Subject: Robot to carry our picking shelves

Hello,

We run goods-to-person warehouses and want a low robot that drives under a storage shelf, lifts it and brings it to the picker. We expect to take 800 a year. Parts and assembly should stay under 8,000 euros each.

A full shelf weighs 500 kg. Its centre of gravity can lie 150 mm off centre in any direction and 1.1 m above the floor while carried. The shelf is 880 mm square, its underside is 330 mm high, and its legs leave 780 mm clear both ways. Its feet must ride at least 20 mm off the floor, and lifting should take no more than 4 s.

Floor codes lie 1,000 mm apart, and there is a code under each shelf. The robot must turn on the spot within its own 1,000 mm cell, also between the legs. A carried shelf must not swing round when the robot changes direction, because the shelves beside it are too close. At the picking station any face must be presented, a quarter turn in 3 s or less.

Laden speed should be at least 1.4 m/s. The halls are dry, dusty concrete, with humps and dips of up to 8 mm under a robot's length. A shift is 8 hours on one charge, and the robot finds its own way to the charger.

People walk in the same hall, so it must meet ISO 3691-4, and that includes someone lying on the floor.

Our service hoist lifts 200 kg. Batteries and drive wheels wear out, so a fitter should be able to change either in half an hour without taking the lifting gear apart.

Please tell us how you would build it.

Regards,
Warehouse Engineering

**Design reasoning**

**What the shelf and the cell fix**

The shelf leaves 330 mm of height and 780 mm of width. I take a body 700 wide and 310 high, which leaves 40 mm at each side and 20 above. With its bumpers it is 914 long. The corners are rounded because the cell allows a reach of only 500 mm from the centre; the stop buttons reach furthest, about 494.

I size the lift's structure for 600 kg, a fifth over the rating. With about 40 kg of lift frame and table, that is 640 × 9.81 = 6.3 kN. A load may be set on the table while it is down, so this holds over the whole stroke.

**Turning the shelf apart from the robot**

An 880 mm square shelf is 1,245 across its corners, so it can't turn with the body in a 1,000 mm lane. The table therefore turns on its own and counter-turns while the body spins. A central spindle would be cheaper than a ring bearing, but it would block the camera that reads the shelf's code. A slewing ring of 330 bore leaves the middle free.

The ring has 150 teeth of module 3, driven by a 32-tooth pinion behind a 40:1 right-angle reducer. At 3,000 rpm the table turns at 3,000 / 40 × 32 / 150 = 16 rpm. The shelf's inertia is about 76 kg m² with the load off centre, so 190 Nm gives 2.5 rad/s² and a quarter turn takes about 1.6 s. At the 300 Nm peak the tooth force is 300 / 0.225 / cos 20° = 1.42 kN, and the reducer's bearings allow 1.7 kN.

Under braking at 0.9 m/s² the load acts 150 + 730 × 0.9 / 9.81 = 217 mm from the centre. Four pads alone bear only 179 mm out across their pairs, and the shelf would tip. A rubber mat, level with the pads, bears it out to 327 on every side. Both are 14 mm thick, so that the shelf's feet ride high enough over an uneven floor.

**Keeping the drive wheels on an uneven floor**

Two drive wheels on the middle axis let the robot turn on the spot, with casters at the corners. If all six stood rigidly on the chassis, an 8 mm dip would leave a drive wheel hanging. Sprung wheels are the usual answer. But 670 kg at 0.9 m/s² needs 603 N of grip, or 1,510 N of wheel load at a friction of 0.4. That is nearly the whole weight of an empty robot, so such springs would leave its casters almost nothing to carry.

So each drive wheel shares a rocker with a front caster. The pivot lies 240 ahead of the wheel, and the trailing caster touches the floor 337 ahead, so the wheel takes 97 / 337 = 29% of what the pivot carries, and its grip grows with the load. A 210 N spring on each tail helps the empty robot. The rocker swings 2 degrees each way, which lets the wheel follow the floor 10 mm over and under the casters. I estimate 1,780 N on the two drive wheels when laden; with the load 150 aft it is nearer 1,400, which is 110 too few, and the load's shift as it speeds up takes off more. Stronger tail springs would take weight off the empty robot's casters, so the controller instead lets a laden robot speed up at no more than 0.5 m/s², which needs 670 × 0.5 / 0.4 = 840 N. In a stop the shift loads the drive wheels, less what the braking force levers off through the rockers: 1,400 + 450 × 1,024 / 545 × 0.29 − 603 × 76 / 337 = 1,510 N, which leaves nothing over the need. Before release the tail springs must be stronger, or the stop gentler and longer, and this grip is to be tested.

Each 200 mm wheel runs on a 20:1 hub reducer: 150 rpm, or 1.57 m/s. A stop at 0.9 m/s² takes up to 603 × 0.1 / 2 = 30 Nm a wheel, against 24 Nm rated and 70 peak.

**Lifting 60 mm in a flat body**

Four ball screws tied by a belt would lift without side thrust. They need four nuts, their thrust bearings and a belt, and the brake holds the load at every height. I choose four knees of two 70 mm links, laser-cut from plate, straightened by one crank. The crank stands near dead centre at both ends, so the load hardly pulls on the brake there.

The knee rises half as far as the table, so at the bottom of the stroke the nearly upright push rod carries almost twice the load, about 10 kN at 500 kg. A tie between the crank's seat and the left link seat takes this force past the 6 mm base plate. Half a crank turn at 3,000 / 300 = 10 rpm takes 3 s. At mid-stroke, its weakest point, the drive gives 6.3 kN after friction, against 5.3 kN needed.

Knees that fold toward each other would cancel their thrust, but the distance between them would change by 79 mm and no plain rod could couple them. Mine all fold the same way, and two long rods tie front to rear. The price is a side thrust of 6.3 × tan 58° = 10 kN when lowered. Two 30 mm posts take it. With the load off to one side, one post bends at about 93 MPa.

**Making 800 a year**

The price decides much here. One 400 W servo with a brake serves all four drives, which makes 3,200 a year of one type. The shell and end panels are vacuum-formed ABS, because injection tools of that size would weigh heavily on 800 sets. Links, rockers and chassis plates are laser-cut steel, with bores finished after welding where they must line up. The link seats are 20 mm aluminium plate, milled only at their feet and tails and at the seats for shafts and dowels.

The lift frame joins the ring, four lugs, two posts and the turn drive. I sand-cast it in A356 with draft and 3 mm fillets, then mill it. A weldment would need the same milling after more pieces and jigs.

**Seeing codes and people**

One camera looks down through the base and one up through the centre disc. A safety scanner sits behind a slot in the nose. Its plane starts 190 high and dips 1 degree, so it is about 150 high at 2.2 m, below a lying person's 200. From 1.57 m/s the stop takes 1.57² / 1.8 + 1.57 × 0.115 = 1.55 m. Hollow safety edges guard both ends.

**Power and wiring**

The battery is 48 V, 36 Ah, or 1.73 kWh; over 8 hours that allows 216 W on average. Two copper contacts in the tail take 30 A from the dock. The drives' 48 V supply runs along the left side, their 24 V and the signal trunk along the right. Flexible loops reach the rockers and the lift frame. The turntable carries no wires.

**Assembly and service**

The lift drive, lower links, long rods, seats and rockers are built on the bench and lowered onto dowels. The lift frame, upper links, slewing ring, wheels, panels, table and shell follow. The shell's opening clears the turntable, so it lifts off after four screws. Each wheel then comes out sideways behind a sill held by two screws. The battery slides out through a hatch at the tail.

**Check against the brief**

Casters of a higher rating, a reserve of grip for laden stops and the scanning of tail and sides aren't in the model that follows; all three hold up its release.

- Fit under the shelf: met, 700 wide of 780 and 310 high of 330. With one side's casters on an 8 mm hump, the table's rim takes up 8 × (327 + 180) / 360 = 11 of the 20 mm above.
- Turning in the cell: met as drawn, 988 across, but with only 6 mm to spare each side. Positioning must be good, and is to be tested. Between the legs: met, as their inner corners stand 390 × √2 = 552 from the centre.
- Feet off the floor: met on a level floor, 40 mm at full lift; not yet shown in a dip. With one side's casters in an 8 mm dip, the outer feet sink 8 × (440 + 180) / 360 = 14 mm; a dip under one rear caster alone sinks its foot about 16. The most is in a turn, when a corner of the shelf stands straight out to the side: 8 × (622 + 180) / 360 = 18, which leaves 22. With a mat and pads of 4 mm it would be 12. The 2 mm over the 20 asked must also cover the give of casters, mat and frame; that sum is still open, and if it fails, the stroke must grow.
- Lift time: met by calculation, about 3 s of 4.
- Quarter turn: met by calculation, about 1.6 s of 3.
- Shelf keeps its heading: met by the separate table, as long as the body spins no faster than 16 rpm.
- Speed: met, 1.57 m/s against 1.4.
- Floor: to be tested. The drive wheels follow 10 mm against 8, but the rear casters are fixed to the chassis, so on a twisted floor one of them can hang; grip and steadiness must be worked out for that first. Dust needs a test too, as the floor camera's lens lies open to it.
- 500 kg, 150 off centre: missed at the rear casters. When one hangs, the other can take the whole rear share of the payload. With the load 140 aft and about 50 to that side, this is 500 × (240 + 140) / 545 = 350 kg, and the caster is rated at 300. They need a higher rating, which must also cover the robot's own weight and the load's shift as it speeds up. That sum is still to be worked out, for the front casters in a stop too, and bigger casters may need more room.
- 8 hours: not shown. The draw over a shift must be worked out against the 216 W, with an aged battery too, then tested.
- Own way to the charger: to be tested. Codes, camera and contacts are there, but the docking software isn't in the model.
- ISO 3691-4: missed in turns, otherwise to be assessed. The tail has no scanner, so the robot reverses only onto its dock, at 0.03 m/s. But the tail also swings unseen in a turn, and a turning shelf's corners move at 1 m/s. A second scanner must watch the tail, and any turn must stop for someone in reach. Still to be worked out are room for it beside the battery, the view to the sides, and how to tell a person from the shelf's own legs, which cross the scanning plane in a turn.
- Under 200 kg: to be weighed. The parts add up to about 170 kg, which the calculations use.
- Battery or wheel in half an hour: to be tested. Neither needs the lifting gear apart.
- 8,000 euros: not costed; parts and assembly must be priced before release. The shared servo, formed shell, flat laser-cut parts and sand casting serve it.

Some trade-offs remain. Laden stops are held to 0.9 m/s², since the rear casters would lift at about 1.2 with the load forward. The lift has no hand drive, so a flat robot must be woken through its contacts. A way to lower the shelf when the lift itself fails has yet to be found. Changing the lift's reducer means taking off the turntable and lift frame.

design.py (build123d, millimetres) builds the pieces and their assembly, and ends with product, the parts list, where each made piece names the folder of its shop programs. Its other words: bodies: what moves as one, the first standing still; joins: how the copies of a body hold; joints: a tree, each at 0 in the pose drawn; stops: copies that meet at the end of a range; loops: pins that close a linkage; couples: gears, screws, belts and cables; rolls: how it runs on the floor; springs: their two ends; cables: drawn only; order: each copy with the way it comes from, and how far; show: about six seconds of the product at work; along: threaded on before the wire is fixed; carries: the load of its use; yearly: how many are made in a year; spec: the ratings, loads, sizes and flows of such a product; drives: what moves each axis; tools: tool points with their payload. Part 1 of 4:

FILE: design.py
"""Shelf-lifting warehouse robot, 500 kg: two drive wheels on rockers, a knee-link lift and a geared turntable.

The nose points to -y, the robot's left to +x; the origin lies on the floor between the drive wheels.
"""

import functools
from math import acos, atan2, copysign, cos, degrees, dist, hypot, pi, radians, sin, sqrt, tan

from build123d import *


# ---- Body outline: a flat at each end, a tight bend, a long arc, a straight flank
HALF_W, HALF_L, HEIGHT = 350, 450, 300
NOSE_R, NOSE_ANGLE, FLANK_R = 60, 24, 260
FLANK_C = (HALF_W - FLANK_R, HALF_L - NOSE_R - (FLANK_R - NOSE_R) * cos(radians(NOSE_ANGLE)))
NOSE_C = (FLANK_C[0] + (FLANK_R - NOSE_R) * sin(radians(NOSE_ANGLE)), HALF_L - NOSE_R)

# ---- Top shell
WALL, DRAFT, CREASE_R = 3, 1.5, 7
SHELL_Z, BROW_Z, SHELL_TOP = 54, 228, 285
CUT_FOOT_Y, CUT_TOP_Y, CUT_R = 282, 342, 25  # slanted edge of the cut-out at each end
COLLAR_BORE, COLLAR_Z, COLLAR_TOP, WIPER_H = 666, 262, 289, 10  # stiffens the opening and carries a felt wiper; the shell lifts off over the turntable
# Rings of the crown: half width, half length, fullness across and along, height, slope
CROWN = [(398, 484, 4.9, 1.8, 234, 27), (393, 456, 4.2, 1.85, 250, 25), (388, 428, 3.4, 1.9, 263, 23), (383, 400, 2.7, 1.95, 274, 21),
         (372, 374, 2.15, 2, 281, 11), (350, 350, 2, 2, 283.5, 4), (328, 328, 2, 2, 284.5, 2), (306, 306, 2, 2, SHELL_TOP, 1)]
CUPS = [(x, y) for y in (-390, 390) for x in (-140, 140)]  # the shell's screws sit in glued cups
CUP_Z, CUP_D, CUP_BORE, CUP_H, CUP_SLOPE, CUP_TURN = 263, 18, 13, 9.8, 15.5, 14.5
CUP_FLANGE, LIMITER = (36, 3.5, 2), (7.5, 16, 2)  # the cup's flange: across, under the rim, thick; its steel sleeve: across, flange, thick

# ---- End panels, bumpers, lamps and buttons; places on a corner are angles along the flank arc
PANEL_INSET, PANEL_Z, PANEL_TOP, PANEL_END_Y = 9, 24, 233, 270
PANEL_Y, PANEL_R = HALF_L - PANEL_INSET, FLANK_R - PANEL_INSET
SLOT_L, SLOT_H, SLOT_Z, SLOT_DEPTH, SLOT_DRAFT = 322, 48, 200, 8, 10
BEAM_L, BEAM_H = 300, 38
HATCH_W, HATCH_Z, HATCH_TOP, HATCH_T = 340, 105, 226, 5
SERVICE_W, SERVICE_Z = 300, 108  # the battery's way behind the hatch, open at the top
PANEL_SCREW_X, PANEL_SCREW_ZS, PANEL_SLEEVE_D = 159, (122, 160), 7
PANEL_SCREWS = [(x, z) for x in (-PANEL_SCREW_X, PANEL_SCREW_X) for z in PANEL_SCREW_ZS]
BUMPER_Z, BUMPER_TOP, BUMPER_T, BUMPER_ANGLE = 21, 52, 16, 73
BUMPER_FOOT, BUMPER_SKIN, BUMPER_R = 1.5, 2, 6  # walls of the edge's hollow chamber
BUMPER_SCREW_X, BUMPER_SCREW_ANGLE, BUMPER_SCREW_Z, BUMPER_LEAD_X, BUMPER_LEAD_Z, BUMPER_LEAD_D = 120, 46, 38, 90, 42, 8
RAIL_T, RAIL_H, RAIL_BARB = 4, 20, 0.8
LAMP_ANGLE, LAMP_Z, LAMP_L, LAMP_H, LAMP_PROUD, LENS_WALL = 41, 210, 120, 20, 2, 2
LENS_FLANGE, LAMP_BOSS_X, LAMP_BOARD_Z, LAMP_BOARD = 4, 48, -17, (112, 18)
BUTTON_Z, STOP_ANGLE, STOP_HOLE, BUTTON_ANGLES, BUTTON_HOLE = 146, 35, 22, (46, 54), 16

# ---- Turntable
DISC_D, DISC_T, PAD_R, PAD_ANGLES, DISC_ANGLE = 660, 10, 290, (-30, 30, 150, 210), 135
PAD_D, PAD_BORE, PAD_T, PAD_CENTRE_D, PAD_CENTRE_T = 68, 37, 14, 36, 3.5  # a rubber ring round a bright centre
MAT_D, MAT_PLAY, MAT_SCREW_HOLE = 655, 1, 19  # the mat ends inside the skirt, and clears centre disc, pads and screws
DISC_Z = 286
TABLE_TOP = DISC_Z + DISC_T + PAD_T  # leaves 20 under a standing shelf, and 40 under its feet at full lift
SKIRT_T, SKIRT_BOND, SKIRT_DROP = 2, 0.2, 62  # a band round the disc, still 5 inside the shell's collar at full lift
OPENING_D = COLLAR_BORE + 2 * (SKIRT_T + SKIRT_BOND)
PLATE_D = DISC_D - 2 * (SKIRT_T + SKIRT_BOND)
CENTRE_D, CENTRE_T = 200, 5
CENTRE_HOLE, CENTRE_PLAY, CENTRE_SCREW_R, CENTRE_SUNK = 166, 0.4, 91, (9, 2.4)
WINDOW_D, WINDOW_T, WINDOW_LEDGE, WINDOW_PLAY = 30, 2, 2.5, 0.3
LENS_D, SHADE_D, SHADE_Z, SHADE_H = 22, 26, 272, 18  # a tube on the lens keeps the ring light off the window
MODULE, RING_TEETH, PINION_TEETH, BACKLASH, GEAR_W = 3, 150, 32, 0.2, 20
RING_H, RING_STEP, RING_BORE, RACE_D, INNER_BOLT_R, OUTER_BOLT_R, RING_BOLTS = 24, 4, 330, 381, 176, 206, 12
TURN_Y, TURN_SKEW, TURN_RATIO = -MODULE * (RING_TEETH + PINION_TEETH) / 2, -8, 40
PINION_HUB_D, PINION_HUB_H, PINION_SEAT, PINION_RECESS, PINION_FILLET = 32, 11, 28.5, 22, 2

# ---- Chassis
BASE_Z, BASE_T = 24, 6
FLOOR = BASE_Z + BASE_T
RIM_INSET, RIM_T, RIM_Z, RIM_H = PANEL_INSET + WALL, 5, 22, 40
GATE_HALF, SILL_LAP, SILL_SCREW = 98, 34, (116, 47)  # each wheel and its drive come out sideways, behind a screwed sill
CASTER_X, CASTER_Y, CASTER_H, CASTER_WELL, CASTER_BOLTS = 180, 305, 100, 140, (80, 60)
CASTER_D, CASTER_W, CASTER_GAP, CASTER_TRAIL, CASTER_PLATE_T = 75, 22, 2, 25, 5  # twin wheels, which roll round each other as they swivel
NOSE_CASTER, WELL_MOUTH = (170, -362), (100, 14)  # as far forward as they can swivel; their wells' width and bearing where they open to the rim
NOSE_POST = (25, 8)  # flat bars on the rim, which carry the nose's portal over the casters
STAY_Y, STAY_T, STAY_GAP, STAY_EYE = 148, 4, 0.8, (320, 232, 20)  # behind the shell's flanks, each with a lifting eye
WEB_T, BULKHEAD_Y, DECK_END_Y, DECK_T, PAD_HALF = 6, 226, 372, 8, 71
CABLE_WAY, CABLE_WAY_X = (72, 40, 12), 48
DECK_HALF, DECK_TOP = CASTER_X + PAD_HALF + WEB_T, CASTER_H + DECK_T
RIB_T, RIB_H, RIB_ENDS, RIB_YS = 8, 25, (-185, 200), (34, 158)
SEAT_X, SEAT_T, SEAT_THREAD, SEAT_FOOT_YS, SEAT_END_ZS = 205, 20, 17.5, (-245, -125, *RIB_YS, 202), (70, 88)
SEAT_NOSE_Y, SEAT_DOWEL_YS, DOWEL_D, DOWEL_DEPTH = -268, (-205, 180), 8, 10
DOWEL_SLOT = 10  # a pair's second dowel stands in a slot that points at the first, so their distance may stray by 1
EDGE_BREAK, FINGER_D = 0.3, 12  # the chamfer on cut edges that a finger reaches
SEAT_OUT, SEAT_MID = SEAT_X + SEAT_T, SEAT_X + SEAT_T / 2

# ---- Drive wheels and rockers
WHEEL_D, WHEEL_W, TREAD_T, HALF_TRACK, WHEEL_RATIO = 200, 50, 8, 295, 20  # the tyre runs 5 clear of the lift's end stop and 7 of its rocker
AXLE_Z = WHEEL_D / 2
WEB_FROM, WEB_TO, RIM_BORE, HUB_NOSE_D, WHEEL_BOLT_R, WHEEL_BOLTS = 20, 30, 164, 64, 40, 8
HUB_PILOT, HUB_BOLT_R, HUB_FLANGE_D, HUB_FLANGE_T, HUB_MOTOR_Z = 96, 57.25, 128, 13, -17  # hub reducer's flange
ROCKER_X, ROCKER_T, ROCKER_PIVOT, ROCKER_SWING, ROCKER_PAD_T = CASTER_X + PAD_HALF, 12, (-240, 76), 2, 12  # the wheel follows the floor 10 over and under the casters
ROCKER_NOSE_Y, ROCKER_TAIL_Y, THRUST_T, ROCKER_FLOAT, FIXTURE_HOLES = -372, 154, 1.5, 0.2, [(-300, 82), (139, 145)]
ROCKER_SHIM_D, ROCKER_SHIM_T = 35, 1  # picked from 0.3 to 1.7 in steps of 0.1 to leave each rocker its float; the stack scatters by 0.5 a side
ARCH_Y, ARCH_Z, ARCH_H, ARCH_R = 131, 136, 24, 8  # the rocker's tail arches over the lift servo's way out
ROCKER_SHAFT_D, ROCKER_BUSH_D, ROCKER_HUB_D, ROCKER_HUB_L = 25, 28, 44, 50
BUFFER_D, BUFFER_H, BUFFER_X, BUFFER_YS = 30, 15, ROCKER_X + ROCKER_T / 2, (-335, 146)
# A spring presses each rocker's tail down with 210 N: the drive wheels carry 59% of the empty robot and 27% of the laden one
SPRING_Y, SPRING_D, SPRING_WIRE, SPRING_COILS, SPRING_FREE = 175, 30, 3.2, 10, 102
PERCH_W, PERCH_T, PERCH_SUNK, SPRING_ROD_D, SPRING_ROD_L, SPRING_CAP_T = 40, 8, 3, 8, 100, 2

# ---- Servo: 60 mm flange, 50 pilot, 70 bolt circle, 14 shaft with a 5 key
SERVO_W, SERVO_PILOT, SERVO_BOLT_R, SERVO_SHAFT, SERVO_KEY = 60, 50, 35, 14, 5
GRUB_ANGLE, GRUB_Z, GRUB_L = 112.5, 10, 5  # set screw of a reducer's input hub
SERVO_ENDS = (84, 114, 138)  # motor, brake, encoder
SERVO_SOCKET, ANGLE_PLUG = (9, 2, -100), (14, 22, 12)  # the sockets: aside, high, along; their plugs: wide, to the cable, high

# ---- Lift: four knees, each of two links
STROKE, LINK_L, LINK_LEAN, PIVOT_Y, PIVOT_Z = 60, 70, 58, 165, 135
KNEE_DY, KNEE_DZ = LINK_L * sin(radians(LINK_LEAN)), LINK_L * cos(radians(LINK_LEAN))
KNEE_Z, HEAD_Z = PIVOT_Z + KNEE_DZ, PIVOT_Z + 2 * KNEE_DZ
SHAFT_D, SHAFT_THREAD, BUSH_D, BUSH_L, PLAY, EYE_R = 20, 22, 23, 20, 0.04, 20
SHAFT_L, ROCKER_SHAFT_L = 2 * SEAT_OUT + 1, 2 * (SEAT_OUT + ROCKER_HUB_L + 2 * THRUST_T + ROCKER_SHIM_T + ROCKER_FLOAT)
LOCK_D, LOCK_L, HEAD_LOCK_X, SHOULDER_Z = 6, 10, 191, PIVOT_Z + 24  # two set screws lock each shaft in its plain seats
TUBE_D, TUBE_BORE, TUBE_L = 36, 22, 2 * SEAT_X - 1
LOWER_X, LOWER_T, DRIVE_ARM_X, ROD_X, ROD_T, ROD_H, LINK_T, PUSH_X = 176.5, 15, 139, 192, 12, 24, 20, 155
CRANK_AXIS, THROW, PUSH_L, LIFT_RATIO = (96, 90), 20.5, 102.5, 300
HOUSING_X, HOUSING_T, HOUSING_HALF, LIFT_PILOT, LIFT_BOLT_R, LIFT_MOTOR_Z = 54, 84, 50, 80, 50, -148
HOUSING_FEET, HOUSING_SUNK, KEEPER_R, KEEPER_ANGLES = [(x, y) for x in (12, 46) for y in (-16, 16)], (18, 11), 43, (15, 165)
# A cradle under the crank ties its seat to the left link seat, so that the push rod's force bypasses the base plate; places are about the crank's axis
TIE_L, TIE_R, TIE_THREAD, TIE_SCREWS, TIE_DOWELS = SEAT_X - HOUSING_X - HOUSING_T, 42, 26, [(y, -50) for y in (-22, 0, 22)], [(y, -51) for y in (-41, 41)]
BEARING, BACK_BEARING_W, BEARING_SPACER, CLIP_GROOVE = (35, 72, 28), 17, (35, 42, 23), (33, 1.6)  # BS2-2207-2RS, 6207-2RS, the ring between them and a DIN 471 circlip
BEARING_STACK = BEARING[2] + BEARING_SPACER[2] + BACK_BEARING_W
JOURNAL_D, JOURNAL_X, JOURNAL_FILLET, WEB_D, WEB_X, KEY, KEY_X = 25, 11, 2, 74, 140.5, (8, 7, 45), 37  # key to DIN 6885
# The crank pin is solid where it runs into its web with a ground radius, which lies in the push rod's countersink
PIN_D, PIN_FILLET, PIN_THREAD, WEB_FACE, PIN_END = 25, 3, (6, 11), PUSH_X - 0.5, PUSH_X + LINK_T + 0.5
PIN_BUSH_D, PIN_BUSH_L, PIN_MOUTH = 28, 15, 31.5
POST_X, POST_Y, POST_D, POST_BUSH_D, POST_SEAT, POST_BOSS_Z = 246, -100, 30, 34, 35, 213
GUIDE_W, GUIDE_H, GUIDE_T, GUIDE_R, GUIDE_SPOT, GUIDE_SCREWS = 88, 40, 20, 22, 18, [(y, z) for y in (-32, 32) for z in (10, 29)]
SHIM_T = POST_X - GUIDE_T - SEAT_OUT  # picked in steps of 0.1, so that both posts run free
CUSHION_D, CUSHION_T = 38, 5  # rubber end stops, which let the crank run on through its dead centres
FRAME_TOP = DISC_Z - RING_H - RING_STEP
FRAME_T, FRAME_WEB, FRAME_HALF_L, FRAME_DRAFT, LUG_T, LUG_R, LUG_PAD_R, CAST_R = 20, 10, 200, 2, 20, 22, 17, 3
FRAME_Z, FRAME_HALF_W = FRAME_TOP - FRAME_T, SEAT_X - 1
CLAMP_HOLES, CLAMP_RECESS, GATE_FLAT = [(x, y) for x in (-140, 140) for y in (-178, 178)], (22, 5), (100, 16, 0.5)  # for fixture and gate
GUIDE_Z, POST_L = POST_BOSS_Z - CUSHION_T - GUIDE_H, POST_SEAT + GUIDE_H + STROKE + 2 * CUSHION_T
TURN_D, TURN_PILOT, TURN_BOLT_R, TURN_POCKET, TURN_MOTOR = 70, 52, 31, (76, 3), (58, -75)
TURN_Z, TURN_SHAFT, TURN_SHOULDER, TURN_TIP, BEAM_Z = 243, 16, 8, 36, 218
HOME_ANGLE, LIFT_SWITCHES, SWITCH_GAP = 135, [(58, 166), (30, 208)], 1.5

# ---- Electrics and their brackets
SHEET_T, BEND_R, BOARD_T = 2, 2, 1.6
PORTAL_X, PORTAL_FOOT_X, PORTAL_Y, PORTAL_END_Y, PORTAL_TOP, PORTAL_TAB, PORTAL_LIP = 172, 200, 376, 421, 240, (110, 170), 10
PORTAL_FEET = [(x, y) for x in (-188, 188) for y in (386, 410)]
# The scan plane leaves low in the slot and dips: 180 high at 0.6 m and 150 at the field's end, under the 200 of a lying person (ISO 3691-4)
SCAN_Z, SCAN_DIP, SCANNER_Y, AERIAL_AT = 190, 1, 388, (390, 170)
SCANNER_W, SCANNER_H, SCANNER_BODY, SCANNER_BEAM, SCANNER_FOOT, SCANNER_BOLTS = 80, 95, 48, 67, 3, 56
HOOD_W, SHELF_W, HOOD_Y, HOOD_Z = 260, 160, 344, SCAN_Z - SCANNER_BEAM - SCANNER_FOOT - SHEET_T
HOOD_SCREWS = [(x, y) for x in (-118, 118) for y in (385, 407)]
BATTERY, BATTERY_Y, STRAP_W, STRAP_T, STRAP_SLOT_Z = (296, 190, 110), 317, 25, 1.5, 14
WING_X, WING_W, LIP_H, SIDE_LIPS = 198, 40, 26, ((228, 266), (344, DECK_END_Y))  # of the battery's tray
WING_SCREWS = [(x, CASTER_Y + y) for x in (-186, 186) for y in (-10, 10)]
CAMERA_BOLTS, LENS_HOLE, SPACER_H, LIGHT_BOARD = 36, 24, 12, 56
BRACKET_X, BRACKET_TOP, BRACKET_FOOT, CAMERA_WELL = 48, 80, 22, (80, 44)
TRAY_Y, TRAY_X, TRAY_L, TRAY_TOP, TRAY_FOOT, CONTROL_BOARD, BOARD_BOLTS = -360, 76, 96, 74, 24, (140, 96), (130, 82)  # ahead of the turn drive
TRAY_SCREW_X, TRAY_SCREW_YS, COMPUTER_Y = 91, (-396, -340), -320
COVER_X, COVER_Y, COVER_L, COVER_TOP = TRAY_X + SHEET_T + 0.5, -328, 48, HOOD_Z - 2  # roofs the control board behind the scanner's shelf
DISTRIBUTOR_AT, DISTRIBUTOR_BOARD, DISTRIBUTOR_BOLTS, BOARD_PILLAR_H = (-6, 194), (116, 52), (106, 42), 8
BLOCK_W, BLOCK_Y, BLOCK_STEP_Y, BLOCK_TOP, BLOCK_NOSE_Z, BLOCK_SCREW_X, BLOCK_THREAD = 110, 415, 431, 98, 68, 42, 17
CONTACT_X, CONTACT_Z, CONTACT_D, CONTACT_T, CONTACT_L, CONTACT_HOLE = 28, 83, 24, 4, 44, 8.2
NUT_H, CABLE_LUG = 6.8, (1.5, 14, 18)  # M8 nut; the lug's palm, and its barrel's drop and length
# Bought units on the base plate: places (x, y, turned by), and half the distance of their two M4 screws
UNITS = {"drive": ([(112, -92, 0), (-112, -92, 0)], 78), "resistor": ([(104, -151, 0)], 76), "contactor": ([(45, 305, 90), (-45, 305, 90)], 34),
         "fuse": ([(110, 392, 0)], 44), "converter": ([(-126, 194, 0)], 52), "relay": ([(-105, -200, 0)], 56),
         "speaker": ([(302, -208, 90)], 42), "computer": ([(0, COMPUTER_Y, 90)], 58),
         "diode": ([(-110, 392, 0)], 44), "tap fuse": ([(-80, 305, 90), (80, 305, 90)], 26)}
# Cable clamps: on the base plate, on a pillar at the fixed end of the turn servo's loop, on the deck, on the crank seat and on the lift frame
BASE_CLAMPS = [(193, -20), (-193, 110), (-193, -20), (-193, -160), (0, -160), (0, 336)]
PILLAR, PILLAR_H, DECK_CLAMPS, HOUSING_CLAMP, FRAME_CLAMP = (94, -212), 58, [(238, 300), (-238, 300)], (68, 72), (56, 0)

# Sockets of the control board, and of the distributor
PLUGS = {"trunk": (-62, 0), "relay": (62, -14), "relay to drives": (62, 21), "button 2": (-52, -41), "button 1": (-41, -41), "stop": (-28, -41), "right lamp": (-14, -41),
         "edge": (12, -41), "left lamp": (36, -41), "speaker": (52, -41), "scanner": (0, -31), "computer": (-50, 41), "drives": (-24, 41), "home": (12, 41),
         "shelf light": (24, 41), "floor light": (36, 41)}
PORTS = {"converter": (-44, 0), "trunk": (-21, -19), "drives": (13, -19), "lift down": (26, -19), "lift up": (39, -19), "right lamp": (-29, -10), "left lamp": (12, 0), "stop": (24, 0),
         "button 1": (36, 0), "button 2": (46, 0), "supply": (-43, 17), "battery": (-30, 18), "taps": (-16, 17), "charge": (-5, 18), "edge": (23, 18), "main": (39.5, 18)}
# Cores of the trunk between them, after its 24 V
TRUNK = ("GND", "CAN_H", "CAN_L", "LAMPS", "CHARGE", "DOCK", "LIFT_UP", "LIFT_DOWN", "KEY_1", "RELEASE", "FEEDBACK", "LOOP_A2", "LOOP_A0", "LOOP_B2", "LOOP_B0", "EDGE_A1", "EDGE_B1",
         "GND", "COIL")
LIGHT_PLUG = (0, 21)

# ---- Standard parts
PITCH = {3: 0.5, 4: 0.7, 5: 0.8, 6: 1, 8: 1.25, 10: 1.5, 12: 1.75}
CLEAR = {3: 3.4, 4: 4.5, 5: 5.5, 6: 6.6, 8: 9, 10: 11, 12: 13.5}
CAP_HEAD = {3: 5.5, 4: 7, 5: 8.5, 6: 10, 8: 13, 10: 16, 12: 18}
BUTTON_HEAD = {3: 5.7, 4: 7.6, 5: 9.5, 6: 10.5, 8: 14, 10: 17.5}
SUNK_HEAD = {5: 11.2, 8: 17.9}
SOCKET = {3: 2, 4: 2.5, 5: 3, 6: 4, 8: 5, 10: 6, 12: 8}
CLINCH_HOLE, STANDOFF_HOLE, WASHER_T = 6.4, {3: 4.2, 5: 7.1}, 3
UP, DOWN = (Align.CENTER, Align.CENTER, Align.MIN), (Align.CENTER, Align.CENTER, Align.MAX)
SIDES = (1, -1)


# ---------------------------------------------------------------- geometry that the pieces share

def circle_points(radius, count, start=0.0):
    return [(radius * cos(radians(start) + 2 * pi * k / count), radius * sin(radians(start) + 2 * pi * k / count)) for k in range(count)]


def grid_points(width, length):
    return [(x * width / 2, y * length / 2) for x in SIDES for y in SIDES]


def on_arc(centre, radius, angle):
    """A point of the outline's arcs; the angle counts from the end toward the flank."""
    return centre[0] + radius * sin(radians(angle)), centre[1] + radius * cos(radians(angle))


def crank_pin(lift):
    """Where the crank pin (y, z) stands at a height of the lift, and the rear knee with it."""
    rise = KNEE_DZ + lift / 2
    knee = (PIVOT_Y - sqrt(LINK_L ** 2 - rise ** 2), PIVOT_Z + rise)
    span = dist(knee, CRANK_AXIS)
    turn = atan2(knee[1] - CRANK_AXIS[1], knee[0] - CRANK_AXIS[0]) + acos((THROW ** 2 + span ** 2 - PUSH_L ** 2) / (2 * THROW * span))
    return (CRANK_AXIS[0] + THROW * cos(turn), CRANK_AXIS[1] + THROW * sin(turn)), knee


def heading(start, end):
    return degrees(atan2(end[1] - start[1], end[0] - start[0]))


def plan(inset):
    """The body's outline, drawn in by inset."""
    with BuildSketch() as outline:
        with BuildLine():
            for sx in SIDES:
                for sy in SIDES:
                    for centre, radius, start, end in ((NOSE_C, NOSE_R, 0, NOSE_ANGLE), (FLANK_C, FLANK_R, NOSE_ANGLE, 90)):
                        ThreePointArc(*[(sx * x, sy * y) for x, y in (on_arc(centre, radius - inset, a) for a in (start, (start + end) / 2, end))])
                Line((sx * (HALF_W - inset), -FLANK_C[1]), (sx * (HALF_W - inset), FLANK_C[1]))
                Line((-NOSE_C[0], sx * (HALF_L - inset)), (NOSE_C[0], sx * (HALF_L - inset)))
        make_face()
    face = outline.sketch.face()
    return face if face.normal_at().Z > 0 else -face


def on_corner(angle, z, side=1, depth=0.0):
    """A place on the outer face of an end panel that looks to +y: z points out, y up."""
    x, y = on_arc(FLANK_C, PANEL_R - depth, angle)
    out = Vector(side * sin(radians(angle)), cos(radians(angle)), 0)
    return Location(Plane((side * x, y, z), x_dir=Vector(0, 0, 1).cross(out), z_dir=out))


def on_flat(x, z, depth=0.0):
    return Location(Plane((x, PANEL_Y - depth, z), x_dir=(-1, 0, 0), z_dir=(0, 1, 0)))


def bumper_screws(depth=0.0):
    return [place for side in SIDES for place in (on_flat(side * BUMPER_SCREW_X, BUMPER_SCREW_Z, depth), on_corner(BUMPER_SCREW_ANGLE, BUMPER_SCREW_Z, side, depth))]


def across(x, y, z, side=1):
    """A place whose z points to the robot's left (side 1) or right, and whose y is up."""
    return Location(Plane((x, y, z), x_dir=(0, side, 0), z_dir=(side, 0, 0)))


def below(x, y, z):
    """A place whose z points down."""
    return Location((x, y, z), (180, 0, 0))


def sill_screws(end):
    return [across(side * (HALF_W - RIM_INSET), end * SILL_SCREW[0], SILL_SCREW[1], side) for side in SIDES]


def unit_places(unit):
    return [Location((x, y, FLOOR), (0, 0, turn)) for x, y, turn in UNITS[unit][0]]


def unit_screws(lift=0.0):
    return [place * Pos(side * half, 0, lift) for unit, (_, half) in UNITS.items() for place in unit_places(unit) for side in SIDES]


def drilled(diameter, depth):
    Cylinder(diameter / 2, depth, align=DOWN, mode=Mode.SUBTRACT)


def sunk(diameter, depth, mouth):
    """A hole with a 90 degree countersink or lead-in."""
    drilled(diameter, depth)
    Cone(diameter / 2 - 0.1, mouth / 2, (mouth - diameter) / 2 + 0.1, align=DOWN, mode=Mode.SUBTRACT)


def bored(diameter, depth):
    sunk(diameter, depth, diameter + 1)


def tapped(size, depth):
    """A blind thread, drilled three pitches deeper."""
    drilled(size, depth)
    drilled(round(size - PITCH[size] + 0.01, 1), depth + 3 * PITCH[size])


def dowelled():
    """A blind reamed hole, drilled a little deeper."""
    bored(DOWEL_D, DOWEL_DEPTH + 0.5)
    drilled(DOWEL_D - 0.2, DOWEL_DEPTH + 2)


def dowel_slot(depth, angle=0):
    """A slot as wide as a dowel, with a lead-in."""
    with BuildPart(mode=Mode.PRIVATE) as slot:
        with BuildSketch():
            SlotOverall(DOWEL_SLOT, DOWEL_D, rotation=angle)
        extrude(amount=-depth)
        with BuildSketch():
            SlotOverall(DOWEL_SLOT + 1, DOWEL_D + 1, rotation=angle)
        extrude(amount=-1, taper=45)
    return slot.part


def turned(*corners, mode=Mode.ADD):
    """A body of revolution about z, from the corners (radius, z) of its section."""
    with BuildSketch(Plane.XZ) as section:
        Polygon(*corners, align=None)
    revolve(section.sketch, Axis.Z, mode=mode)


def disc(diameter, z0, z1, mode=Mode.ADD):
    with Locations((0, 0, z0)):
        Cylinder(diameter / 2, z1 - z0, align=UP, mode=mode)


def block(x0, x1, y0, y1, z0, z1, mode=Mode.ADD):
    with Locations(((x0 + x1) / 2, (y0 + y1) / 2, (z0 + z1) / 2)):
        Box(abs(x1 - x0), abs(y1 - y0), abs(z1 - z0), mode=mode)


def rounded(corners, radius):
    with BuildSketch() as outline:
        with BuildLine():
            FilletPolyline(*corners, radius=radius, close=True)
        make_face()
    face = outline.sketch.face()
    return face if face.normal_at().Z > 0 else -face


def folded(*corners):
    """The section of a sheet with square bends, from the corners of its middle line."""
    points, middle = [Vector(corner) for corner in corners], BEND_R + SHEET_T / 2
    ways = [(b - a).normalized() for a, b in zip(points, points[1:])]
    ends = [[point + Vector(-way.Y, way.X) * (side * SHEET_T / 2) for side in SIDES] for point, way in ((points[0], ways[0]), (points[-1], ways[-1]))]
    with BuildSketch() as section:
        with BuildLine():
            for side, start, end in zip(SIDES, *ends):
                for corner, before, after in zip(points[1:], ways, ways[1:]):
                    centre, radius = corner + (after - before) * middle, middle - side * before.cross(after).Z * SHEET_T / 2
                    Line(start, centre - after * radius)
                    start = ThreePointArc(*[centre + way * radius for way in (-after, (before - after).normalized(), before)]) @ 1
                Line(start, end)
            for end in ends:
                Line(*end)
        make_face()
    return section.sketch.face()


def top_hat(half, foot, bottom, top):
    h = SHEET_T / 2
    return folded((-half - foot, bottom + h), (h - half, bottom + h), (h - half, top - h), (half - h, top - h), (half - h, bottom + h), (half + foot, bottom + h))


def gear_outline(teeth):
    """Involute teeth, 20 degrees, the first on +x; each wheel gives half of the backlash."""
    pitch, alpha = MODULE * teeth / 2, radians(20)
    base, tip, root = pitch * cos(alpha), pitch + MODULE, pitch - 1.25 * MODULE
    form = hypot(base, pitch * sin(alpha) - MODULE / sin(alpha))

    def half(radius):
        roll = acos(base / radius)
        return (pi * MODULE - BACKLASH) / (4 * pitch) + tan(alpha) - alpha - tan(roll) + roll

    def point(radius, angle):
        return radius * cos(angle), radius * sin(angle)

    edges, step, rounding = [], 2 * pi / teeth, ((form, 0), (root + 0.16 * MODULE, 0.11), (root, 0.38))
    for k in range(teeth):
        edges.append(Edge.make_three_point_arc(*[point(tip, k * step + a * half(tip)) for a in (-1, 0, 1)]))
        for side in SIDES:
            edges.append(Edge.make_three_point_arc(*[point(r, k * step + side * half(r)) for r in (form, (form + tip) / 2, tip)]))
            edges.append(Edge.make_three_point_arc(*[point(r, k * step + side * (half(form) + aside * MODULE / root)) for r, aside in rounding]))
        edges.append(Edge.make_line(*[point(root, (k + 0.5) * step + side * (step / 2 - half(form) - 0.38 * MODULE / root)) for side in SIDES]))
    face = Face(Wire(edges))
    return face if face.normal_at().Z > 0 else -face


# ---------------------------------------------------------------- shell, panels and lamps

def crown_ring(half_w, half_l, full_x, full_y, z, slope, wall):
    half_w, half_l, z = half_w - wall * sin(radians(slope)), half_l - wall * sin(radians(slope)), z - wall * cos(radians(slope))
    points = []
    for c, s in circle_points(1, 40):
        radius = half_w
        for _ in range(20):
            radius /= (abs(radius * c / half_w) ** full_x + abs(radius * s / half_l) ** full_y) ** (1 / full_x)
        points.append(Vector(radius * c, radius * s, z))
    return Face(Wire([Edge.make_spline(points, periodic=True, parameters=list(range(41)))]))


@functools.cache
def hood(wall):
    """The shell's outer body, or with wall the room inside it: a drafted drum whose flanks slice through a lofted crown."""
    with BuildPart() as body:
        loft([Pos(0, 0, z) * plan(wall + (z - SHELL_Z) * tan(radians(DRAFT))) for z in (0, HEIGHT)], ruled=True)
        with BuildPart(mode=Mode.SUBTRACT):
            block(-2 * HALF_W, 2 * HALF_W, -2 * HALF_L, 2 * HALF_L, CROWN[0][4] + 2, HEIGHT + 1)
            loft([crown_ring(*ring, wall) for ring in CROWN], mode=Mode.SUBTRACT)
        crown = body.faces().filter_by(GeomType.BSPLINE).sort_by(SortBy.AREA)[-1]
        fillet([edge for edge in crown.edges() if hypot((edge @ 0.5).X, (edge @ 0.5).Y) > HALF_W - 15], CREASE_R - wall)
    return body.part


def end_cut_out():
    """The shell's cut-out at the +y end, seen from the side."""
    lean = (CUT_TOP_Y - CUT_FOOT_Y) / (BROW_Z - SHELL_Z)
    return rounded([(CUT_FOOT_Y - 50 * lean, SHELL_Z - 50), (HALF_L + 60, SHELL_Z - 50), (HALF_L + 60, BROW_Z), (CUT_TOP_Y, BROW_Z)], CUT_R)


def make_top_shell():
    with BuildPart() as shell:
        add(hood(0))
        split(bisect_by=Plane.XY.offset(SHELL_Z))
        add(hood(WALL), mode=Mode.SUBTRACT)
        for turn in (0, 180):
            extrude(Rot(0, 0, turn) * Location(Plane.YZ) * end_cut_out(), amount=HALF_W + 10, both=True, mode=Mode.SUBTRACT)
        disc(OPENING_D, BROW_Z, HEIGHT, Mode.SUBTRACT)
        with Locations(*[(x, y, HEIGHT) for x, y in CUPS]):
            drilled(CUP_D, HEIGHT - CUP_Z)
    return shell.part


def cup_rim():
    """The crown's slope at a cup, falling toward +y."""
    return Plane(Location((0, 0, CUP_H), (-CUP_SLOPE, 0, 0)))


def make_screw_cup():
    """Goes in from below; its flange is bonded under the crown, which sets its height and turn."""
    across_flange, depth, thickness = CUP_FLANGE
    with BuildPart() as cup:
        for low, high, top, bottom in ((CUP_D / 2 - 0.2, CUP_D / 2, depth, None), (across_flange / 2 - 0.3, across_flange / 2, depth, depth + thickness), (CUP_D / 2, CUP_D / 2 - 0.2, 0, depth)):
            with BuildPart():
                turned((0, -WALL), (low, -WALL), (high, 15), (0, 15))
                split(bisect_by=cup_rim().offset(-top), keep=Keep.BOTTOM)
                if bottom:
                    split(bisect_by=cup_rim().offset(-bottom))
        turned((0, -WALL), (LIMITER[0] / 2 + 0.1, -WALL), (LIMITER[0] / 2 + 0.1, 0), (CUP_BORE / 2, 0), (CUP_BORE / 2 + 0.4, 15), (0, 15), mode=Mode.SUBTRACT)
    return cup.part


def make_shell_collar():
    with BuildPart() as collar:
        disc(COLLAR_BORE + 2 * SKIRT_T, COLLAR_Z, COLLAR_TOP)
        disc(COLLAR_BORE, COLLAR_Z, COLLAR_TOP, Mode.SUBTRACT)
        chamfer(collar.edges().filter_by(GeomType.CIRCLE), EDGE_BREAK)
    return collar.part


def panel_body(wall, slotted, z0=PANEL_Z, z1=PANEL_TOP):
    """An end panel's outer body, or with wall the room inside it; the front one has the scanner's recess."""
    with BuildPart() as body:
        extrude(Pos(0, 0, z0) * plan(PANEL_INSET + wall), amount=z1 - z0)
        if slotted:
            grow = 2 * wall * tan(radians(45 - SLOT_DRAFT / 2))
            with BuildSketch(Plane(on_flat(0, SLOT_Z, wall))):
                RectangleRounded(SLOT_L + grow, SLOT_H + grow, 14 + grow / 2)
            extrude(amount=-SLOT_DEPTH, taper=SLOT_DRAFT, mode=Mode.SUBTRACT)
            for depth, radius in ((wall, 5 - wall), (wall + SLOT_DEPTH, 1.5 + wall)):
                fillet([edge for edge in body.edges() if abs(edge.bounding_box().max.Y - PANEL_Y + depth) + edge.bounding_box().size.Y < 0.01
                        and abs(edge.center().Z - SLOT_Z) < SLOT_H / 2 + wall + 1], radius)
    return body.part


def end_panel(front):
    with BuildPart() as panel:
        add(panel_body(0, front))
        split(bisect_by=Plane((0, PANEL_END_Y, 0), z_dir=(0, 1, 0)))
        add(panel_body(WALL, front, PANEL_Z - 1, PANEL_TOP + 1), mode=Mode.SUBTRACT)
        with BuildSketch(*[Plane(on_corner(LAMP_ANGLE, LAMP_Z, side)) for side in SIDES]):
            SlotOverall(LAMP_L + 1, LAMP_H + 1)
        extrude(amount=15, both=True, mode=Mode.SUBTRACT)
        with BuildSketch(Plane(on_flat(0, 0))):
            for z, width, height, radius in panel_windows(front):
                with Locations((0, z)):
                    RectangleRounded(width, height, radius)
        extrude(amount=-SLOT_DEPTH - 2 * WALL, mode=Mode.SUBTRACT)
        for place, diameter in panel_holes():
            with Locations(place):
                drilled(diameter, 2 * WALL)
    return panel.part


def panel_windows(front):
    """Level, width, height and corner radius of the windows in the flat: the scanner's beam, or the hatch and the contact block."""
    if front:
        return [(SLOT_Z, BEAM_L, BEAM_H, 8)]
    top = PANEL_TOP + 10
    return [((SERVICE_Z + top) / 2, SERVICE_W, top - SERVICE_Z, 4), ((BLOCK_NOSE_Z + BLOCK_TOP) / 2, BLOCK_W + 4, BLOCK_TOP - BLOCK_NOSE_Z + 4, 5.5)]


def panel_holes():
    return [(on_corner(STOP_ANGLE, BUTTON_Z), STOP_HOLE + 0.4), *[(on_corner(angle, BUTTON_Z), BUTTON_HOLE + 0.2) for angle in BUTTON_ANGLES],
            *[(on_flat(x, z), PANEL_SLEEVE_D + 0.2) for x, z in PANEL_SCREWS], *[(place, CLEAR[6]) for place in bumper_screws()], (on_flat(BUMPER_LEAD_X, BUMPER_LEAD_Z), BUMPER_LEAD_D)]


def make_front_panel():
    return end_panel(True)


def make_rear_panel():
    return end_panel(False)


def make_hatch():
    with BuildPart() as hatch:
        with BuildSketch():
            with Locations((0, (HATCH_Z + HATCH_TOP) / 2)):
                RectangleRounded(HATCH_W, HATCH_TOP - HATCH_Z, 5)
        extrude(amount=HATCH_T)
        with Locations(*[(x, z, HATCH_T) for x, z in PANEL_SCREWS]):
            sunk(CLEAR[5], HATCH_T, SUNK_HEAD[5])
    return hatch.part


def corner_drum(depth):
    """All that lies deeper than this under a panel's corner, in a lamp's own frame."""
    return Solid.make_cylinder(PANEL_R - depth, 200, Plane((0, -100, -PANEL_R), x_dir=(0, 0, -1), z_dir=(0, 1, 0)))


def lens_dome(wall):
    with BuildPart() as dome:
        with BuildSketch(Plane.XY.offset(-16)):
            SlotOverall(LAMP_L + 0.6 - 2 * wall, LAMP_H + 0.6 - 2 * wall)
        extrude(amount=20, taper=1.5)
        add(corner_drum(wall - LAMP_PROUD), mode=Mode.INTERSECT)
    return dome.part


def make_lamp_lens():
    with BuildPart() as lens:
        with BuildSketch(Plane.XY.offset(-18)):
            SlotOverall(LAMP_L + 2 * LENS_FLANGE, LAMP_H + 2 * LENS_FLANGE)
        extrude(amount=18)
        add(corner_drum(WALL), mode=Mode.INTERSECT)
        add(lens_dome(0))
        add(corner_drum(WALL + LENS_WALL), mode=Mode.SUBTRACT)
        add(lens_dome(LENS_WALL), mode=Mode.SUBTRACT)
        with Locations(*[(side * LAMP_BOSS_X, 0, LAMP_BOARD_Z) for side in SIDES]):  # bosses for the lamp board
            Cone(3, 3.25, 13.2, align=UP)
            Cone(1.25, 1.15, 11.5, align=UP, mode=Mode.SUBTRACT)
    return lens.part


def bare_board(size, holes, hole_d, window=0):
    with BuildPart() as board:
        with BuildSketch():
            RectangleRounded(*size, 3)
            with Locations(*holes):
                Circle(hole_d / 2, mode=Mode.SUBTRACT)
            if window:
                Circle(window / 2, mode=Mode.SUBTRACT)
        extrude(amount=BOARD_T)
    return board.part


def make_lamp_board():
    return bare_board(LAMP_BOARD, [(side * LAMP_BOSS_X, 0) for side in SIDES], 3.2)


def make_light_board():
    return bare_board((LIGHT_BOARD, LIGHT_BOARD), grid_points(CAMERA_BOLTS, CAMERA_BOLTS), 3.2, LENS_HOLE)


def make_control_board():
    return bare_board(CONTROL_BOARD, board_holes(), 3.2)


def make_distributor():
    return bare_board(DISTRIBUTOR_BOARD, grid_points(*DISTRIBUTOR_BOLTS), 3.2)


def board_holes():
    return [*grid_points(*BOARD_BOLTS), *[(0, side * BOARD_BOLTS[1] / 2) for side in SIDES]]


# ---------------------------------------------------------------- turntable

def pad_points():
    return [circle_points(PAD_R, 1, angle)[0] for angle in PAD_ANGLES]


def table_bolts():
    return circle_points(OUTER_BOLT_R, RING_BOLTS, 180 / RING_BOLTS)


def make_turntable():
    with BuildPart() as table:
        disc(PLATE_D, 0, DISC_T)
        with Locations((0, 0, DISC_T)):
            drilled(CENTRE_HOLE, DISC_T)
            drilled(CENTRE_D + CENTRE_PLAY, CENTRE_T)
        rims = table.edges().filter_by(GeomType.CIRCLE).group_by(Axis.Z)
        chamfer(rims[0] + rims[-1], EDGE_BREAK)
        with Locations((0, 0, DISC_T)):
            with Locations(*table_bolts()):
                sunk(CLEAR[8], DISC_T, SUNK_HEAD[8])
            with Locations(*pad_points()):
                drilled(5, DISC_T)
            with Locations(*circle_points(CENTRE_SCREW_R, 4)):
                drilled(4, DISC_T)
    return table.part


def make_skirt():
    with BuildPart() as skirt:
        disc(DISC_D, -SKIRT_DROP, DISC_T)
        disc(DISC_D - 2 * SKIRT_T, -SKIRT_DROP, DISC_T, Mode.SUBTRACT)
        chamfer(skirt.edges().filter_by(GeomType.CIRCLE), EDGE_BREAK)
    return skirt.part


def make_centre_disc():
    """Opal: it spreads the ring light over the code under the shelf."""
    with BuildPart() as centre:
        disc(CENTRE_D, 0, CENTRE_T)
        with Locations((0, 0, CENTRE_T)):
            drilled(WINDOW_D - 2 * WINDOW_LEDGE, CENTRE_T)
            drilled(WINDOW_D + WINDOW_PLAY, WINDOW_T)
            with Locations(*circle_points(CENTRE_SCREW_R, 4)):
                drilled(CLEAR[4], CENTRE_T)
                drilled(*CENTRE_SUNK)
    return centre.part


def make_shelf_pad():
    with BuildPart() as pad:
        disc(PAD_D, 0, PAD_T)
        disc(PAD_BORE, 0, PAD_T, Mode.SUBTRACT)
    return pad.part


def make_table_mat():
    """Anti-slip rubber, level with the pads, so that the shelf is borne out to the rim on every side."""
    with BuildPart() as mat:
        disc(MAT_D, 0, PAD_T)
        with Locations((0, 0, PAD_T)):
            drilled(CENTRE_D + MAT_PLAY, PAD_T)
            with Locations(*pad_points()):
                drilled(PAD_D + MAT_PLAY, PAD_T)
            with Locations(*table_bolts()):
                drilled(MAT_SCREW_HOLE, PAD_T)
    return mat.part


def make_pad_centre():
    """Keeps the bonded ring from creeping off its place, and stays under its face."""
    with BuildPart() as centre:
        disc(PAD_CENTRE_D, 0, PAD_CENTRE_T)
        chamfer(centre.edges().group_by(Axis.Z)[-1], 0.5)
        with Locations((0, 0, PAD_CENTRE_T)):
            sunk(CLEAR[5], PAD_CENTRE_T, SUNK_HEAD[5])
    return centre.part


def make_pinion():
    with BuildPart() as pinion:
        extrude(Pos(0, 0, PINION_HUB_H) * gear_outline(PINION_TEETH), amount=GEAR_W)
        disc(PINION_HUB_D, 0, PINION_HUB_H)
        fillet(pinion.edges().filter_by(lambda edge: edge.is_closed).sort_by(Axis.Z)[-1], PINION_FILLET)
        with Locations(below(0, 0, 0)):
            bored(TURN_SHAFT, PINION_SEAT)
        disc(PINION_RECESS, PINION_SEAT, PINION_HUB_H + GEAR_W, Mode.SUBTRACT)
        block(0, TURN_SHAFT / 2 + 2.3, -SERVO_KEY / 2, SERVO_KEY / 2, 0, PINION_SEAT, Mode.SUBTRACT)  # keyway to DIN 6885
    return pinion.part


# ---------------------------------------------------------------- chassis weldment

def base_threads():
    """Size and place of each tapped hole in the base plate."""
    return {3: [(DISTRIBUTOR_AT[0] + x, DISTRIBUTOR_AT[1] + y) for x, y in grid_points(*DISTRIBUTOR_BOLTS)],
            4: [*[(place.position.X, place.position.Y) for place in unit_screws()], *bracket_feet(), *BASE_CLAMPS, PILLAR],
            5: PORTAL_FEET, 6: [(side * BUFFER_X, y) for side in SIDES for y in (*BUFFER_YS, SPRING_Y)]}


def base_bolts():
    """Size and place of each screw that passes up through the base plate."""
    return {8: seat_feet() + housing_feet(), 5: block_feet()}


def seat_feet():
    return [(side * SEAT_MID, y) for side in SIDES for y in SEAT_FOOT_YS]


def seat_dowels():
    return [(side * SEAT_MID, y) for side in SIDES for y in SEAT_DOWEL_YS]


def housing_feet():
    return [(HOUSING_X + x, CRANK_AXIS[0] + y) for x, y in HOUSING_FEET]


def block_feet():
    return [(side * BLOCK_SCREW_X, (BLOCK_Y + BLOCK_STEP_Y) / 2) for side in SIDES]


def tray_feet():
    """The front pair holds the tray alone, the rear pair the cover too."""
    return [(side * TRAY_SCREW_X, y) for y in TRAY_SCREW_YS for side in SIDES]


def bracket_feet():
    return [(side * (BRACKET_X + BRACKET_FOOT / 2), 0) for side in SIDES] + tray_feet()


def caster_points():
    return [(side * x, y) for x, y in (NOSE_CASTER, (CASTER_X, CASTER_Y)) for side in SIDES]


def caster_bolts(x=0, y=0):
    return [(x + dx, y + dy) for dx, dy in grid_points(*CASTER_BOLTS)]


def base_outline():
    inner, step, outer = SEAT_OUT + 6, HALF_TRACK - WHEEL_W / 2 - 4, HALF_W + 20
    well = [(inner, -62), (step, -62), (step, -GATE_HALF), (outer, -GATE_HALF), (outer, GATE_HALF), (step, GATE_HALF), (step, 62), (inner, 62)]
    with BuildSketch() as outline:
        add(plan(RIM_INSET + RIM_T))
        with Locations(*caster_points()):
            Circle(CASTER_WELL / 2, mode=Mode.SUBTRACT)
        with Locations(*[Location((side * NOSE_CASTER[0], NOSE_CASTER[1]), side * WELL_MOUTH[1]) for side in SIDES]):
            Rectangle(WELL_MOUTH[0], CASTER_WELL, align=(Align.CENTER, Align.MAX), mode=Mode.SUBTRACT)
        for turn in (0, 180):
            add(Rot(0, 0, turn) * rounded(well, 14), mode=Mode.SUBTRACT)
        RectangleRounded(*CAMERA_WELL, 10, mode=Mode.SUBTRACT)
        with Locations(UNITS["speaker"][0][0][:2]):  # sound slots
            with GridLocations(1, 12, 1, 3):
                SlotOverall(22, 6, mode=Mode.SUBTRACT)
        for size, points in base_threads().items():
            with Locations(*points):
                Circle(size / 2, mode=Mode.SUBTRACT)
        for size, points in base_bolts().items():
            with Locations(*points):
                Circle(CLEAR[size] / 2, mode=Mode.SUBTRACT)
    return outline.sketch


def open_edges(face):
    """A plate's outline and those of its openings that are longer than a finger is wide."""
    return [face.outer_wire(), *[wire for wire in face.inner_wires() if max(wire.bounding_box().size) > FINGER_D]]


def make_base_plate():
    with BuildPart() as base:
        extrude(base_outline(), amount=BASE_T)
        chamfer([edge for face in base.faces().filter_by(Plane.XY) for wire in open_edges(face) for edge in wire.edges()], EDGE_BREAK)
        with Locations(*[(x, y, BASE_T) for x, y in seat_dowels()]):
            bored(DOWEL_D, BASE_T)
        for size, points in (base_threads() | {DOWEL_D: seat_dowels()}).items():
            with Locations(*[below(x, y, 0) for x, y in points]):
                sunk(size, BASE_T, size + 2 * EDGE_BREAK)
    return base.part


def make_rim():
    """Flat bar round one end of the base plate: the black band under the flanks, and the bumper's backing."""
    with BuildPart() as rim:
        with BuildSketch(Plane.XY.offset(RIM_Z)):
            add(plan(RIM_INSET))
            add(plan(RIM_INSET + RIM_T), mode=Mode.SUBTRACT)
        extrude(amount=RIM_H)
        split(bisect_by=Plane((0, GATE_HALF, 0), z_dir=(0, 1, 0)))
        with Locations(*bumper_screws()):
            drilled(5, 4 * WALL)
        with Locations(on_flat(BUMPER_LEAD_X, BUMPER_LEAD_Z)):
            drilled(BUMPER_LEAD_D, 4 * WALL)
        with Locations(*sill_screws(1)):
            sunk(CLEAR[5], RIM_T, SUNK_HEAD[5])
    return rim.part

def make_sill():
    """Sketched in the robot's y and z: it closes the band beside a wheel, and laps behind the ends of both rims."""
    half = [(GATE_HALF - 1, RIM_Z), (GATE_HALF - 1, FLOOR + 5), (GATE_HALF + SILL_LAP, FLOOR + 5), (GATE_HALF + SILL_LAP, RIM_Z + RIM_H)]
    with BuildPart() as sill:
        with BuildSketch():
            add(rounded(half + [(-y, z) for y, z in half[::-1]], 3))
            with Locations(*sill_threads()):
                Circle(5 / 2, mode=Mode.SUBTRACT)
        extrude(amount=RIM_T)
    return sill.part


def sill_threads():
    return [(end * SILL_SCREW[0], SILL_SCREW[1]) for end in SIDES]


def make_cross_rib():
    with BuildPart() as rib:
        block(*RIB_ENDS, -RIB_T / 2, RIB_T / 2, 0, RIB_H)
    return rib.part


def post_holes():
    return [Location((0, 0, z), (-90, 0, 0)) for z in PANEL_SCREW_ZS]


def make_nose_post():
    """Its face at y = 0 is flush with the rim's; the panel's screws pass through it into the portal."""
    width, thickness = NOSE_POST
    with BuildPart() as post:
        block(-width / 2, width / 2, -thickness, 0, RIM_Z + RIM_H, PORTAL_TAB[1])
        with Locations(*post_holes()):
            drilled(CLEAR[5], thickness)
    return post.part


def make_flank_stay():
    """Sketched in the robot's x and z: its outer edge backs the shell's flank, and the shell's collar drops onto the ledge at its head."""
    inner = sqrt((COLLAR_BORE / 2) ** 2 - (STAY_Y - STAY_T / 2) ** 2) - 0.5
    ledge, rim, rim_top, top = inner + SKIRT_T + 1.5, HALF_W - RIM_INSET - RIM_T, RIM_Z + RIM_H, COLLAR_Z + 8
    flank = [(HALF_W - WALL - STAY_GAP - (z - SHELL_Z) * tan(radians(DRAFT)), z) for z in (rim_top, top)]
    with BuildPart() as stay:
        with BuildSketch() as outline:
            Polygon((inner, FLOOR), (rim - 6, FLOOR), (rim, FLOOR + 6), (rim, rim_top), *flank, (ledge + 4, top), (ledge, COLLAR_Z + 3), (ledge, COLLAR_Z), (inner, COLLAR_Z), align=None)
            fillet(outline.vertices().sort_by(Axis.X)[-2:], 6)
            with Locations(STAY_EYE[:2]):
                Circle(STAY_EYE[2] / 2, mode=Mode.SUBTRACT)
        extrude(amount=STAY_T)
    return stay.part


def make_bulkhead():
    with BuildPart() as bulkhead:
        with BuildSketch():
            with Locations((0, (FLOOR + CASTER_H) / 2)):
                Rectangle(2 * DECK_HALF, CASTER_H - FLOOR)
                with GridLocations(2 * CABLE_WAY_X, 1, 2, 1):
                    RectangleRounded(*CABLE_WAY, mode=Mode.SUBTRACT)
            with Locations(*[(side * SEAT_MID, z) for side in SIDES for z in SEAT_END_ZS]):
                Circle(CLEAR[8] / 2, mode=Mode.SUBTRACT)
        extrude(amount=WEB_T)
    return bulkhead.part


def make_gusset():
    with BuildPart() as gusset:
        with BuildSketch():
            with Locations(((BULKHEAD_Y + WEB_T + DECK_END_Y) / 2 - 3, (FLOOR + CASTER_H) / 2)):
                Rectangle(DECK_END_Y - BULKHEAD_Y - WEB_T - 6, CASTER_H - FLOOR)
                SlotOverall(80, 30, mode=Mode.SUBTRACT)
        extrude(amount=WEB_T)
    return gusset.part


def deck_threads():
    return {8: [point for side in SIDES for point in caster_bolts(side * CASTER_X, CASTER_Y)], 6: WING_SCREWS, 4: DECK_CLAMPS}


def make_rear_deck():
    with BuildPart() as deck:
        with BuildSketch():
            with Locations((0, (BULKHEAD_Y + DECK_END_Y) / 2)):
                RectangleRounded(2 * DECK_HALF, DECK_END_Y - BULKHEAD_Y, 4)
            with Locations((0, CASTER_Y - 2)):
                RectangleRounded(176, 104, 15, mode=Mode.SUBTRACT)
            for size, points in deck_threads().items():
                with Locations(*points):
                    Circle(size / 2, mode=Mode.SUBTRACT)
        extrude(amount=DECK_T)
    return deck.part


# ---------------------------------------------------------------- link seats and guides

def guide_screws():
    return [(POST_Y + y, GUIDE_Z + z) for y, z in GUIDE_SCREWS]


def seat_outline(stock=0.0):
    """Sketched in the robot's y and z: a tower for the guide, a shoulder for each link shaft, a nose for the rocker shaft, windows for the servos."""
    foot, tail, tower, guide = FLOOR - stock, BULKHEAD_Y + stock, LIFT_SWITCHES[1][1] + 12, POST_BOSS_Z - 4
    with BuildSketch() as outline:
        add(rounded([(SEAT_NOSE_Y, FLOOR + 8), (SEAT_NOSE_Y + 8 + stock, foot), (BULKHEAD_Y - 8 - stock, foot), (tail, FLOOR + 8 + stock), (tail, CASTER_H - stock),
                     (PIVOT_Y + 21, SHOULDER_Z), (PIVOT_Y - 21, SHOULDER_Z), (PIVOT_Y - 32, SHOULDER_Z - 10), (72, SHOULDER_Z - 10), (72, tower), (10, tower),
                     (POST_Y + GUIDE_W / 2, guide), (POST_Y - GUIDE_W / 2, guide), (POST_Y - GUIDE_W / 2, SHOULDER_Z), (-PIVOT_Y - 21, SHOULDER_Z), (SEAT_NOSE_Y, CASTER_H - 4)], 4))
        for y, z, width, height in ((0, 105, 72, 96), (-88, 105, 56, 96), (CRANK_AXIS[0], CRANK_AXIS[1] + 4, 68, 76), (-14, 185, 52, 24), (-172, 80, 68, 46)):
            with Locations((y, z)):
                RectangleRounded(width, height, 10, mode=Mode.SUBTRACT)
    return outline.sketch


def on_seat_foot(ys):
    return [Location((y, FLOOR, SEAT_T / 2), (90, 0, 0)) for y in ys]


def seat_edge_threads():
    return on_seat_foot(SEAT_FOOT_YS) + [Location((BULKHEAD_Y, z, SEAT_T / 2), (0, 90, 0)) for z in SEAT_END_ZS]


def seat_locks():
    """The threads for the set screws of the three shafts: mouth, and depth to the shaft's axis."""
    return [*[(Location((end * PIVOT_Y, SHOULDER_Z, SEAT_T / 2), (-90, 0, 0)), SHOULDER_Z - PIVOT_Z) for end in SIDES],
            (Location((SEAT_NOSE_Y, ROCKER_PIVOT[1], SEAT_T / 2), (0, -90, 0)), ROCKER_PIVOT[0] - SEAT_NOSE_Y)]


def about_crank(points):
    return [(CRANK_AXIS[0] + y, CRANK_AXIS[1] + z) for y, z in points]


def make_link_seat():
    with BuildPart() as seat:
        extrude(seat_outline(), amount=SEAT_T)
        with Locations((0, 0, SEAT_T)):
            with Locations(*[(end * PIVOT_Y, PIVOT_Z) for end in SIDES]):
                bored(SHAFT_D, SEAT_T)
            with Locations(ROCKER_PIVOT):
                bored(ROCKER_SHAFT_D, SEAT_T)
            with Locations(*guide_screws()):
                drilled(10, SEAT_T)
            with Locations(*LIFT_SWITCHES):
                drilled(8, SEAT_T)
            with Locations(*about_crank(TIE_SCREWS)):
                drilled(CLEAR[10], SEAT_T)
            with Locations(about_crank(TIE_DOWELS)[0]):
                bored(DOWEL_D, SEAT_T)
            with Locations(about_crank(TIE_DOWELS)[1]):
                add(dowel_slot(SEAT_T), mode=Mode.SUBTRACT)
        with Locations(*seat_edge_threads()):
            tapped(8, SEAT_THREAD)
        with Locations(*on_seat_foot(SEAT_DOWEL_YS)):
            bored(DOWEL_D, DOWEL_DEPTH + 2)
        for place, depth in seat_locks():
            with Locations(place):
                drilled(LOCK_D, depth)
    return seat.part


def guide_outline():
    with BuildSketch() as outline:
        Circle(GUIDE_R)
        split(bisect_by=Plane.YZ)
        Rectangle(GUIDE_T, GUIDE_W, align=(Align.MAX, Align.CENTER))
        fillet([corner for corner in outline.vertices() if abs(abs(corner.Y) - GUIDE_R) < 0.01], 9)
    return outline.sketch


def make_guide_block():
    """About the post's axis; the face at -x lies on the link seat's shim."""
    with BuildPart() as guide:
        extrude(guide_outline(), amount=GUIDE_H)
        with Locations((0, 0, GUIDE_H)):
            bored(POST_BUSH_D, GUIDE_H)
        with Locations(*[across(GUIDE_R, y, z) for y, z in GUIDE_SCREWS]):
            drilled(GUIDE_SPOT, GUIDE_R)
            drilled(CLEAR[10], GUIDE_R + GUIDE_T)
    return guide.part


def make_guide_shim():
    with BuildPart() as shim:
        with BuildSketch():
            with Locations((0, GUIDE_H / 2)):
                RectangleRounded(GUIDE_W, GUIDE_H, 3)
            with Locations(*GUIDE_SCREWS):
                Circle(CLEAR[10] / 2, mode=Mode.SUBTRACT)
        extrude(amount=SHIM_T)
    return shim.part


def ground_shaft(diameter, length, thread):
    with BuildPart() as shaft:
        disc(diameter - PLAY, -length / 2, length / 2)
        chamfer(shaft.edges().filter_by(GeomType.CIRCLE), 1)
        with Locations((0, 0, length / 2), below(0, 0, -length / 2)):
            tapped(thread, SHAFT_THREAD)
    return shaft.part


def make_link_shaft():
    return ground_shaft(SHAFT_D, SHAFT_L, 10)


def make_rocker_shaft():
    return ground_shaft(ROCKER_SHAFT_D, ROCKER_SHAFT_L, 10)


def make_guide_post():
    return ground_shaft(POST_D, POST_L, 12)


# ---------------------------------------------------------------- rockers and wheels

def buffer_land(y):
    """Height of the rocker's edge that meets the buffer at y after its full swing."""
    swing, reach = radians(ROCKER_SWING), abs(y - ROCKER_PIVOT[0]) + BUFFER_D / 2
    return ROCKER_PIVOT[1] + (FLOOR + BUFFER_H - ROCKER_PIVOT[1]) * cos(swing) + reach * sin(swing)
